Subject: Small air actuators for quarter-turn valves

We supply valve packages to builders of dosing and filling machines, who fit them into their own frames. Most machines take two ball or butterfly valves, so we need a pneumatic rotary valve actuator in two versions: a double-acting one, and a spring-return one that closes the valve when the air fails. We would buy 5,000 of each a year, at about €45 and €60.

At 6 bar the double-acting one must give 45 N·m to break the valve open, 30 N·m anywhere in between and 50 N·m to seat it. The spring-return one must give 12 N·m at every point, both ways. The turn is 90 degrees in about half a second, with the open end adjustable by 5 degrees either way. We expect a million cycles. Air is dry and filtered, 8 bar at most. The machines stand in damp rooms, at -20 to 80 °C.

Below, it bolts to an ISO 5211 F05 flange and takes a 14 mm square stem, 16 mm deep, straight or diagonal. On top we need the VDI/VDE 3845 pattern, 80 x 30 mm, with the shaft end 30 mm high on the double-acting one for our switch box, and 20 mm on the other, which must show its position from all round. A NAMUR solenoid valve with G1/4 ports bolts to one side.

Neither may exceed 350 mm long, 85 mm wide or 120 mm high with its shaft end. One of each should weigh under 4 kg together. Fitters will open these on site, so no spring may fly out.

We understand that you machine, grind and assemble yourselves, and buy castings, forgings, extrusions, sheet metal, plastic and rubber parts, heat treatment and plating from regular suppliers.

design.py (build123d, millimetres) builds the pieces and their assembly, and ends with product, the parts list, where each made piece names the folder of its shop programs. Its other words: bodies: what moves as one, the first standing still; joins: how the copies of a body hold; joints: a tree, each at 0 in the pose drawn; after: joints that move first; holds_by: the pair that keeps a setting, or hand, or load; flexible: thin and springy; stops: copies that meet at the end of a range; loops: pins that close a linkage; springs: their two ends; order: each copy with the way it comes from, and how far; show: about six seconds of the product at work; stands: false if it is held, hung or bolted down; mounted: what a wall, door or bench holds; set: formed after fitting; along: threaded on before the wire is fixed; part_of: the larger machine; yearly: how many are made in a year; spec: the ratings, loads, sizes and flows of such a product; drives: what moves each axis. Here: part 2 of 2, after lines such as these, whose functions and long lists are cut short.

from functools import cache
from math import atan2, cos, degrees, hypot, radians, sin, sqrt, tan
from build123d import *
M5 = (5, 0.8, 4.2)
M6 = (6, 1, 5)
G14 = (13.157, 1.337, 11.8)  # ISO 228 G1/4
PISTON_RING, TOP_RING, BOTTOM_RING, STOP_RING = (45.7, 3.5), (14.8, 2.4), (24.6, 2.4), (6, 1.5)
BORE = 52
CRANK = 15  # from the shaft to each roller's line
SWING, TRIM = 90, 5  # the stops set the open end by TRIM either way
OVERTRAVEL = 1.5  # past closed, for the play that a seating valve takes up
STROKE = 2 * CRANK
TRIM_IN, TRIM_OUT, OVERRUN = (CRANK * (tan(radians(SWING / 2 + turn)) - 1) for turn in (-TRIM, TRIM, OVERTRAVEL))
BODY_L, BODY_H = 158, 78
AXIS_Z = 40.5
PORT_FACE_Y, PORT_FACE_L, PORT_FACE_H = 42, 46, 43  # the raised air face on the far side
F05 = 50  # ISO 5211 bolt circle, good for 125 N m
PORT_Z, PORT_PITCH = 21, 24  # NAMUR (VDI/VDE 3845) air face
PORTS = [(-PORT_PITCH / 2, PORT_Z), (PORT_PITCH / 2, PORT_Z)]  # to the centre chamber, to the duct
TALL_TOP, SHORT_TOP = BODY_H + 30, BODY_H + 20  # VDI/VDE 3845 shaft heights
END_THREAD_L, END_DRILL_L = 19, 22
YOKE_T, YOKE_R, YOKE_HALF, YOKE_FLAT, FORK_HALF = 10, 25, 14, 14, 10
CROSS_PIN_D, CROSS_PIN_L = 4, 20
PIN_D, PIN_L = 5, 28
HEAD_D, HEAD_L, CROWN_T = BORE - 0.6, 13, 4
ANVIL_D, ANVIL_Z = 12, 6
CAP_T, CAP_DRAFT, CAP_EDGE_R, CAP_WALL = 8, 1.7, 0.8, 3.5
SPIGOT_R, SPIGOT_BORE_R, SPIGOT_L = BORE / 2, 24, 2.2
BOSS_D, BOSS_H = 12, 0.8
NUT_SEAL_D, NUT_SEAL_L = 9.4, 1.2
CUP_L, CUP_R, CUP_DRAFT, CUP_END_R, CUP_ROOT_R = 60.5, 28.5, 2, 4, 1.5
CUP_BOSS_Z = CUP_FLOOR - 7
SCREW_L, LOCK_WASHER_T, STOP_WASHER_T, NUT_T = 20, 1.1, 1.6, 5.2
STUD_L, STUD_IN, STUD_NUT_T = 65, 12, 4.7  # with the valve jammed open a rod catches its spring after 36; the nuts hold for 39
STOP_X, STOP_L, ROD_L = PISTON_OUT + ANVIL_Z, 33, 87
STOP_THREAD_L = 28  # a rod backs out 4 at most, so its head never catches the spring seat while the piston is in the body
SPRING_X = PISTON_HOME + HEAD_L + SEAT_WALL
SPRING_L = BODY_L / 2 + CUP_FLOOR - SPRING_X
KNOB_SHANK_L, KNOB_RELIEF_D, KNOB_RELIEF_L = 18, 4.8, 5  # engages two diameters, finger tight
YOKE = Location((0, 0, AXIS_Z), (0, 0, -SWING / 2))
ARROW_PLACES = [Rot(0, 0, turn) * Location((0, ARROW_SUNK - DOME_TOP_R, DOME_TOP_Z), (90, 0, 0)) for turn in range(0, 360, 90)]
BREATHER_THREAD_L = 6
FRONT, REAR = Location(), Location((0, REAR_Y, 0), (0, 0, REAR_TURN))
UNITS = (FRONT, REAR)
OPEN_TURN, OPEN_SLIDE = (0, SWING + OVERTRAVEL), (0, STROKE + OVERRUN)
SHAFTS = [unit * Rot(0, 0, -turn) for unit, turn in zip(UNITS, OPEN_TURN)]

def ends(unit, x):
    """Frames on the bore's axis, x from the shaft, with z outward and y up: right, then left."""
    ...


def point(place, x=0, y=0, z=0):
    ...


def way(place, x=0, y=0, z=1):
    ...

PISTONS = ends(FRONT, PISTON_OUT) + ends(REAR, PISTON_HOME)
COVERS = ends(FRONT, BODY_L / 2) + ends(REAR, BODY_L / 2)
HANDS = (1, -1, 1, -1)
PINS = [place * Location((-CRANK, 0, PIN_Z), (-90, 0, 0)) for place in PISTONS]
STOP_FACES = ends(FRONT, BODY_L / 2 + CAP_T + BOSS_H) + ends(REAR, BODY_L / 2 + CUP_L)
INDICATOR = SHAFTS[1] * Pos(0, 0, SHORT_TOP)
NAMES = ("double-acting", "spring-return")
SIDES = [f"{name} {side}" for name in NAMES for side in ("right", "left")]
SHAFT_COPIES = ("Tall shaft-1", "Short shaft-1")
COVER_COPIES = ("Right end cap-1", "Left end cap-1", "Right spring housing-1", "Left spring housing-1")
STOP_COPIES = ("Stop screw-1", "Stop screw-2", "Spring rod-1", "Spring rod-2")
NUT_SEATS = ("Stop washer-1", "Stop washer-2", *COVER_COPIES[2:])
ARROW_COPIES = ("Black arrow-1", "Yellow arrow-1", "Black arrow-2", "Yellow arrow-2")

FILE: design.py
THRUST, PEAK_THRUST = 1270, 1700  # N from one piston at 6 and at 8 bar
LEAST_TORQUES = (30000, 12000)  # N mm
ABOVE, BELOW = [0, 0, 1], [0, 0, -1]
SHUT_TURN, SHUT_SLIDE = [turn - SWING - OVERTRAVEL for turn in OPEN_TURN], [slide - STROKE - OVERRUN for slide in OPEN_SLIDE]
STOP_IN, STOP_OUT = (360 * travel / M6[1] for travel in (TRIM_IN, TRIM_OUT))
BACKED_OFF = [{f"{name} {side} stop": STOP_OUT for side in ("right", "left")} for name in NAMES]


def put(copies, direction, travel):
    return {"put": [copies] if isinstance(copies, str) else copies, "from": direction, "travel": travel}


def thread(size, start, stop, male=False):
    return [{"male": male, "d": size[0], "pitch": size[1], "from": [0, 0, start], "to": [0, 0, stop]}]


def piston_steps(n):
    """The lower pad's peg stops the pin, and the upper pad's shuts it in."""
    place, upper, lower = PISTONS[n - 1], 2 * n - 1, 2 * n
    return {"group": f"piston {n}", "steps": [
        {"put": [f"Piston-{n}"]},
        put(f"Guide ring-{n}", way(place), 20), put(f"Piston O-ring-{n}", way(place), 15),
        put(f"Pad-{lower}", BELOW, 12), put(f"Roller-{n}", way(place, z=-1), 30), put(f"Roller pin-{n}", ABOVE, 35), put(f"Pad-{upper}", ABOVE, 12)]}


def cover_steps(n):
    """A cap with its stop, or a housing with its captive spring, is built aside and then bolted on."""
    out, back = way(COVERS[n - 1]), way(COVERS[n - 1], z=-1)
    screws = range(4 * n - 3, 4 * n + 1)
    if n <= 2:
        first = [{"put": [COVER_COPIES[n - 1]]}, put(f"Stop screw-{n}", back, 30), put(f"Stop O-ring-{n}", out, 20), put(f"Stop washer-{n}", out, 20)]
        studs, heads = [], [f"Cap screw-{k}" for k in screws]
    else:
        first = [{"put": [COVER_COPIES[n - 1]]}, put(f"Spring-{n - 2}", back, 70), put(f"Spring seat-{n - 2}", back, 40),
                 put(f"Spring rod-{n - 2}", back, 120)]
        studs, heads = [put([f"Housing stud-{k - 8}" for k in screws], out, 20)], [f"Housing nut-{k - 8}" for k in screws]
    return [{"group": f"cover {n}", "steps": [*first, put(f"Lock nut-{n}", out, 20), put(f"Cap seal-{n}", back, 45)]},
            *studs,
            put(f"@cover {n}", out, 75),
            put([f"Lock washer-{k}" for k in screws], out, 60),
            put(heads, out, 80)]


def unit_steps(u):
    """Each piston enters from its own end, so that no seal crosses a hole. Shaft and cross pin are fitted while the left end is open."""
    right, left = 2 * u - 1, 2 * u
    forks = SHAFTS[u - 1] * YOKE
    return [
        put(f"Bottom O-ring-{u}", BELOW, 20), put(f"Bottom bush-{u}", BELOW, 20),
        piston_steps(right), piston_steps(left),
        # The sleeves' lips centre the yoke, and their feet centre the stack in the bore
        {"group": f"drive {u}", "steps": [{"put": [f"Lower sleeve-{u}"]}, put(f"Yoke-{u}", ABOVE, 10), put(f"Upper sleeve-{u}", ABOVE, 10),
                                          {"put": [f"@piston {right}"], "path": [way(forks, 7, 0, 0), way(UNITS[u - 1], 0, -BORE, 0)]}]},
        # The end of the piston's track pushes the sleeves and its roller clocks the yoke, so the piston's depth sets both for the shaft
        put(f"@drive {u}", way(PISTONS[right - 1]), 120),
        {"group": f"shaft {u}", "steps": [{"put": [SHAFT_COPIES[u - 1]]}, put(f"Lower washer-{u}", ABOVE, 110)]},
        put(f"@shaft {u}", BELOW, 115),
        put(f"Top O-ring-{u}", ABOVE, 45), put(f"Top bush-{u}", ABOVE, 45), put(f"Thrust washer-{u}", ABOVE, 35), put(f"Snap ring-{u}", ABOVE, 35),
        # With the shaft at mid-travel the pin's hole lies along the bore, in line with a straight punch; the fixture backs the shaft at its stem and its socket
        {"put": [f"Yoke pin-{u}"], "path": [way(forks, 0, -YOKE_HALF - CROSS_PIN_L / 2, 0), way(PISTONS[left - 1], z=BODY_L / 2)]},
        # With the shaft 12 degrees past open both rollers stand at the forks' mouths; pushed in together, the pistons turn the shaft back
        put(f"@piston {left}", way(PISTONS[left - 1]), 120),
        *cover_steps(right), *cover_steps(left)]


ACETAL = {"material": "acetal (POM)", "finish": "white plastic"}
CAP = {"material": "aluminium A380", "finish": "#3d485e paint", "threads": thread(M6, -SPIGOT_L, CAP_T + BOSS_H - NUT_SEAL_L)}
HOUSING = {"material": "aluminium A380", "finish": "#262d3e paint", "threads": thread(M6, CUP_BOSS_Z, CUP_L)}
SHAFT = {"material": "alloy steel 42CrMo4", "finish": "nickel"}
STAINLESS = {"material": "stainless steel 304", "finish": "stainless steel"}
NITRILE = {"material": "rubber NBR", "finish": "black rubber"}

product = {
    "name": "Pneumatic scotch-yoke valve actuators, double-acting and spring-return",
    "yearly": 5000,
    "pieces": {
        "Body": {"folder": "body", "material": "aluminium 6063-T6", "finish": "#a4a9b6 anodised aluminium"},
        "Right end cap": {"folder": "right_cap", **CAP},
        "Left end cap": {"folder": "left_cap", **CAP},
        "Right spring housing": {"folder": "right_housing", **HOUSING},
        "Left spring housing": {"folder": "left_housing", **HOUSING},
        "Piston": {"folder": "piston", "material": "aluminium A380", "finish": "aluminium"},
        "Tall shaft": {"folder": "tall_shaft", **SHAFT},
        "Short shaft": {"folder": "short_shaft", **SHAFT, "threads": thread(M6, SHORT_TOP, SHORT_TOP - END_THREAD_L)},
        "Yoke": {"folder": "yoke", "material": "alloy steel 42CrMo4", "finish": "blackened steel"},
        "Roller": {"folder": "roller", "material": "bearing steel 100Cr6", "finish": "steel"},
        "Top bush": {"folder": "top_bush", **ACETAL},
        "Bottom bush": {"folder": "bottom_bush", **ACETAL},
        "Upper sleeve": {"folder": "upper_sleeve", **ACETAL, "finish": "black plastic"},
        "Lower sleeve": {"folder": "lower_sleeve", **ACETAL, "finish": "black plastic"},
        "Thrust washer": {"folder": "thrust_washer", **ACETAL, "finish": "#767d90 plastic"},
        "Lower washer": {"folder": "lower_washer", **ACETAL},
        "Guide ring": {"folder": "guide_ring", **ACETAL, "flexible": True},
        "Pad": {"folder": "pad", **ACETAL},
        "Cap seal": {"folder": "cap_seal", **NITRILE},
        "Spring": {"folder": "spring", "material": "spring steel", "finish": "red paint"},
        "Spring seat": {"folder": "spring_seat", "material": "aluminium A380", "finish": "aluminium"},
        "Spring rod": {"folder": "spring_rod", **STAINLESS, "threads": thread(M6, ROD_L, ROD_L - STOP_THREAD_L, male=True)},
        "Stop screw": {"folder": "stop_screw", **STAINLESS, "threads": thread(M6, STOP_L, STOP_L - STOP_THREAD_L, male=True)},
        "Indicator": {"folder": "indicator", "material": "ABS", "finish": "black plastic"},
        "Indicator screw": {"folder": "indicator_screw", "material": "PA6-GF30", "finish": "black plastic", "threads": thread(M6, -KNOB_RELIEF_L, -KNOB_SHANK_L, male=True)},
        "Yellow arrow": {"folder": "arrow", "material": "ABS", "finish": "#dcdc50 plastic", "set": True},
        "Black arrow": {"folder": "arrow", "material": "ABS", "finish": "black plastic", "set": True},
        "Cap screw": {"bought": f"ISO4762 M5x{SCREW_L}", **STAINLESS},
        "Housing stud": {"bought": f"fully threaded stud M5 x {STUD_L}, A2", **STAINLESS, "grams": 8, "threads": thread(M5, 0, STUD_L, male=True)},
        "Housing nut": {"bought": "hexagon nut ISO 4032 M5, A2", **STAINLESS, "grams": 1.2, "threads": thread(M5, 0, STUD_NUT_T)},
        "Lock washer": {"bought": "light split lock washer GB/T 859 M5, A2", **STAINLESS, "grams": 0.3},
        "Stop washer": {"bought": "ISO7089 M6", **STAINLESS},
        "Lock nut": {"bought": "hexagon sealing nut M6, A2, with a moulded-in nitrile ring", **STAINLESS, "grams": 2.4, "threads": thread(M6, 0, NUT_T)},
        "Roller pin": {"bought": f"hardened and ground dowel pin ISO 8734 {PIN_D} m6 x {PIN_L}", "material": "bearing steel 100Cr6", "finish": "steel", "grams": 4.3},
        "Yoke pin": {"bought": f"slotted spring pin ISO 8752 {CROSS_PIN_D} x {CROSS_PIN_L}, stainless", "material": "stainless spring steel 301", "finish": "stainless steel", "grams": 1.2},
        "Snap ring": {"bought": "snap ring (circlip without lugs) SW 15, stainless", "material": "stainless spring steel 301", "finish": "stainless steel", "grams": 0.6, "flexible": True},
        "Piston O-ring": {"bought": "ORING {}x{}".format(*PISTON_RING), **NITRILE},
        "Top O-ring": {"bought": "ORING {}x{}".format(*TOP_RING), **NITRILE},
        "Bottom O-ring": {"bought": "ORING {}x{}".format(*BOTTOM_RING), **NITRILE},
        "Stop O-ring": {"bought": "ORING {}x{}".format(*STOP_RING), **NITRILE},
        "Breather": {"bought": "flush slotted breather plug G1/4", "material": "sintered bronze", "finish": "brass", "grams": 4, "threads": thread(G14, 0, -BREATHER_THREAD_L, male=True)},
    },
    "bodies": {
        "housings": ["Body-1", "Body-2"],  # two separate actuators, each bolted to its own valve
        **{f"{name} shaft": [SHAFT_COPIES[u - 1], *(f"{piece}-{u}" for piece in ("Yoke", "Yoke pin", "Snap ring", "Lower washer")),
                             *(("Indicator-1", "Indicator screw-1", *ARROW_COPIES) if u == 2 else ())] for u, name in enumerate(NAMES, 1)},
        **{f"{side} piston": [*(f"{piece}-{n}" for piece in ("Piston", "Piston O-ring", "Guide ring", "Roller pin")), f"Pad-{2 * n - 1}", f"Pad-{2 * n}",
                              *([f"Spring seat-{n - 2}"] if n > 2 else [])] for n, side in enumerate(SIDES, 1)},
        **{f"{side} roller": [f"Roller-{n}"] for n, side in enumerate(SIDES, 1)},
        **{f"{side} stop": [copy] for side, copy in zip(SIDES, STOP_COPIES)},
        **{f"{side} lock nut": [f"Lock nut-{n}"] for n, side in enumerate(SIDES, 1)},
    },
    "joins": [
        *[[f"Snap ring-{u}", copy, "snap"] for u, copy in enumerate(SHAFT_COPIES, 1)],
        *[[held, copy, "press"] for u, copy in enumerate(SHAFT_COPIES, 1) for held in (f"Yoke-{u}", f"Yoke pin-{u}")],
        *[[f"Guide ring-{n}", f"Piston-{n}", "snap"] for n in range(1, 5)],
        *[[copy, "Indicator-1", "stake"] for copy in ARROW_COPIES],
        *[[f"Housing stud-{k}", "Body-2", "glue"] for k in range(1, 9)],
    ],
    "joints": [
        # From 1.5 degrees past closed to 90 with the stops as drawn; to 85 or 95 as they are set
        *[{"name": f"{name} shaft", "type": "hinge", "on": "housings", "moves": f"{name} shaft", "at": point(UNITS[u], z=AXIS_Z), "axis": ABOVE,
           "range": [SHUT_TURN[u], OPEN_TURN[u] + TRIM], "after": BACKED_OFF[u]} for u, name in enumerate(NAMES)],
        *[{"name": f"{side} piston", "type": "slide", "on": "housings", "moves": f"{side} piston", "at": point(PISTONS[n]), "axis": way(PISTONS[n]),
           "range": [SHUT_SLIDE[n // 2], OPEN_SLIDE[n // 2] + TRIM_OUT], "after": BACKED_OFF[n // 2]} for n, side in enumerate(SIDES)],
        *[{"name": f"{side} roller", "type": "hinge", "on": f"{side} piston", "moves": f"{side} roller", "at": point(place), "axis": ABOVE} for side, place in zip(SIDES, PINS)],
        # The ranges that are used in setting; the threads themselves run further, and the nuts come off
        *[{"name": f"{side} stop", "type": "screw", "pitch": M6[1], "on": "housings", "moves": f"{side} stop", "at": point(COVERS[n]), "axis": way(COVERS[n]),
           "range": [STOP_IN, STOP_OUT], "after": {f"{side} piston": SHUT_SLIDE[n // 2], f"{side} lock nut": -STOP_IN},
           "holds_by": [f"Lock nut-{n + 1}", NUT_SEATS[n]]} for n, side in enumerate(SIDES)],
        *[{"name": f"{side} lock nut", "type": "screw", "pitch": M6[1], "on": f"{side} stop", "moves": f"{side} lock nut", "at": point(STOP_FACES[n]), "axis": way(COVERS[n]),
           "range": [0, -STOP_IN], "holds_by": [f"Lock nut-{n + 1}", NUT_SEATS[n]]} for n, side in enumerate(SIDES)],
    ],
    "loops": [{"type": "slot", "between": [f"{NAMES[n // 2]} shaft", f"{side} roller"], "at": point(PINS[n]), "axis": ABOVE,
               "along": way(SHAFTS[n // 2] * YOKE, 1, 0, 0)} for n, side in enumerate(SIDES)],
    "stops": [
        *[{"joint": f"{name} shaft", "at": OPEN_TURN[u] + TRIM, "between": [f"Piston-{2 * u + 1}", STOP_COPIES[2 * u]]} for u, name in enumerate(NAMES)],
        *[{"joint": f"{name} shaft", "at": SHUT_TURN[u], "between": [f"Piston-{2 * u + 1}", f"Piston-{2 * u + 2}"]} for u, name in enumerate(NAMES)],
        *[{"joint": f"{side} piston", "at": OPEN_SLIDE[n // 2] + TRIM_OUT, "between": [f"Piston-{n + 1}", STOP_COPIES[n]]} for n, side in enumerate(SIDES)],
        *[{"joint": f"{side} piston", "at": SHUT_SLIDE[n // 2], "between": [f"Piston-{n + 1}", f"Piston-{n + 1 + HANDS[n]}"]} for n, side in enumerate(SIDES)],
    ],
    "springs": [{"copy": f"Spring-{n}", "from": [f"{SIDES[n + 1]} piston", point(place)], "to": ["housings", point(place, z=SPRING_L)]}
                for n, place in enumerate(ends(REAR, SPRING_X), 1)],
    # Air only, 8 bar at most, from a NAMUR valve on the far face: there are no electric rails, boards or cables.
    # Spring-return: the springs give 15 N m closed, 12 at least and 34 open; the air stroke gives 14 at least at 6 bar.
    "drives": [{"joint": f"{side} piston", "by": [f"Body-{n // 2 + 1}", f"Piston-{n + 1}"], "rated": THRUST, "peak": PEAK_THRUST, "speed": 60} for n, side in enumerate(SIDES)],
    "order": [
        {"put": ["Body-1", "Body-2"]}, *unit_steps(1), *unit_steps(2),
        put("Breather-1", way(REAR, 0, 1, 0), 15),
        {"group": "indicator", "steps": [{"put": ["Indicator-1"]}, *[put(copy, way(INDICATOR * place), 8) for copy, place in zip(ARROW_COPIES, ARROW_PLACES)]]},
        put("@indicator", ABOVE, 25), put("Indicator screw-1", ABOVE, 20),
    ],
    "show": [{"move": {"double-acting right piston": SHUT_SLIDE[0]}, "seconds": 1.5}, {"move": {"spring-return right piston": OPEN_SLIDE[1]}, "seconds": 1.5},
             {"move": {"double-acting right piston": 0}, "seconds": 1.5}, {"move": {"spring-return right piston": 0}, "seconds": 1.5}],
    "stands": False,
    "mounted": ["Body-1", "Body-2"],
    "part_of": "quarter-turn valve",
    "spec": {
        "grams": 3330,
        "work": [*[{"drive": f"{name} right piston", "by": "fluid", "out": f"{name} shaft", "travel": SWING, "newtons": torque, "rated": 2 * THRUST}
                   for name, torque in zip(NAMES, LEAST_TORQUES)],
                 {"drive": "spring-return right piston", "by": "spring", "out": "spring-return shaft", "travel": SWING, "newtons": LEAST_TORQUES[1]}],
        "mates": [[body, face] for body in ("Body-1", "Body-2") for face in ("G1/4", f"PCD {F05}")],
        "loads": [{"joint": "double-acting shaft", "newton_metres": 83}, {"joint": "spring-return right piston", "newtons": PEAK_THRUST},  # at 8 bar
                  {"in": "Body-1", "bar": 8}, {"in": "Body-2", "bar": 8}],
        "flows": [
            *[{"of": "air", "bar": 8, "in": point(unit, PORTS[0][0], PORT_FACE_Y - 2, PORT_Z), "out": point(unit, -YOKE_R, 0, AXIS_Z - CRANK), "bore": 2.5} for unit in UNITS],
            *[{"of": "air", "bar": 8, "in": point(FRONT, PORTS[1][0], PORT_FACE_Y - 2, PORT_Z), "out": point(place, ANVIL_D, 0, HEAD_L - 3), "bore": 2.5} for place in PISTONS[:2]],
        ],
    },
}
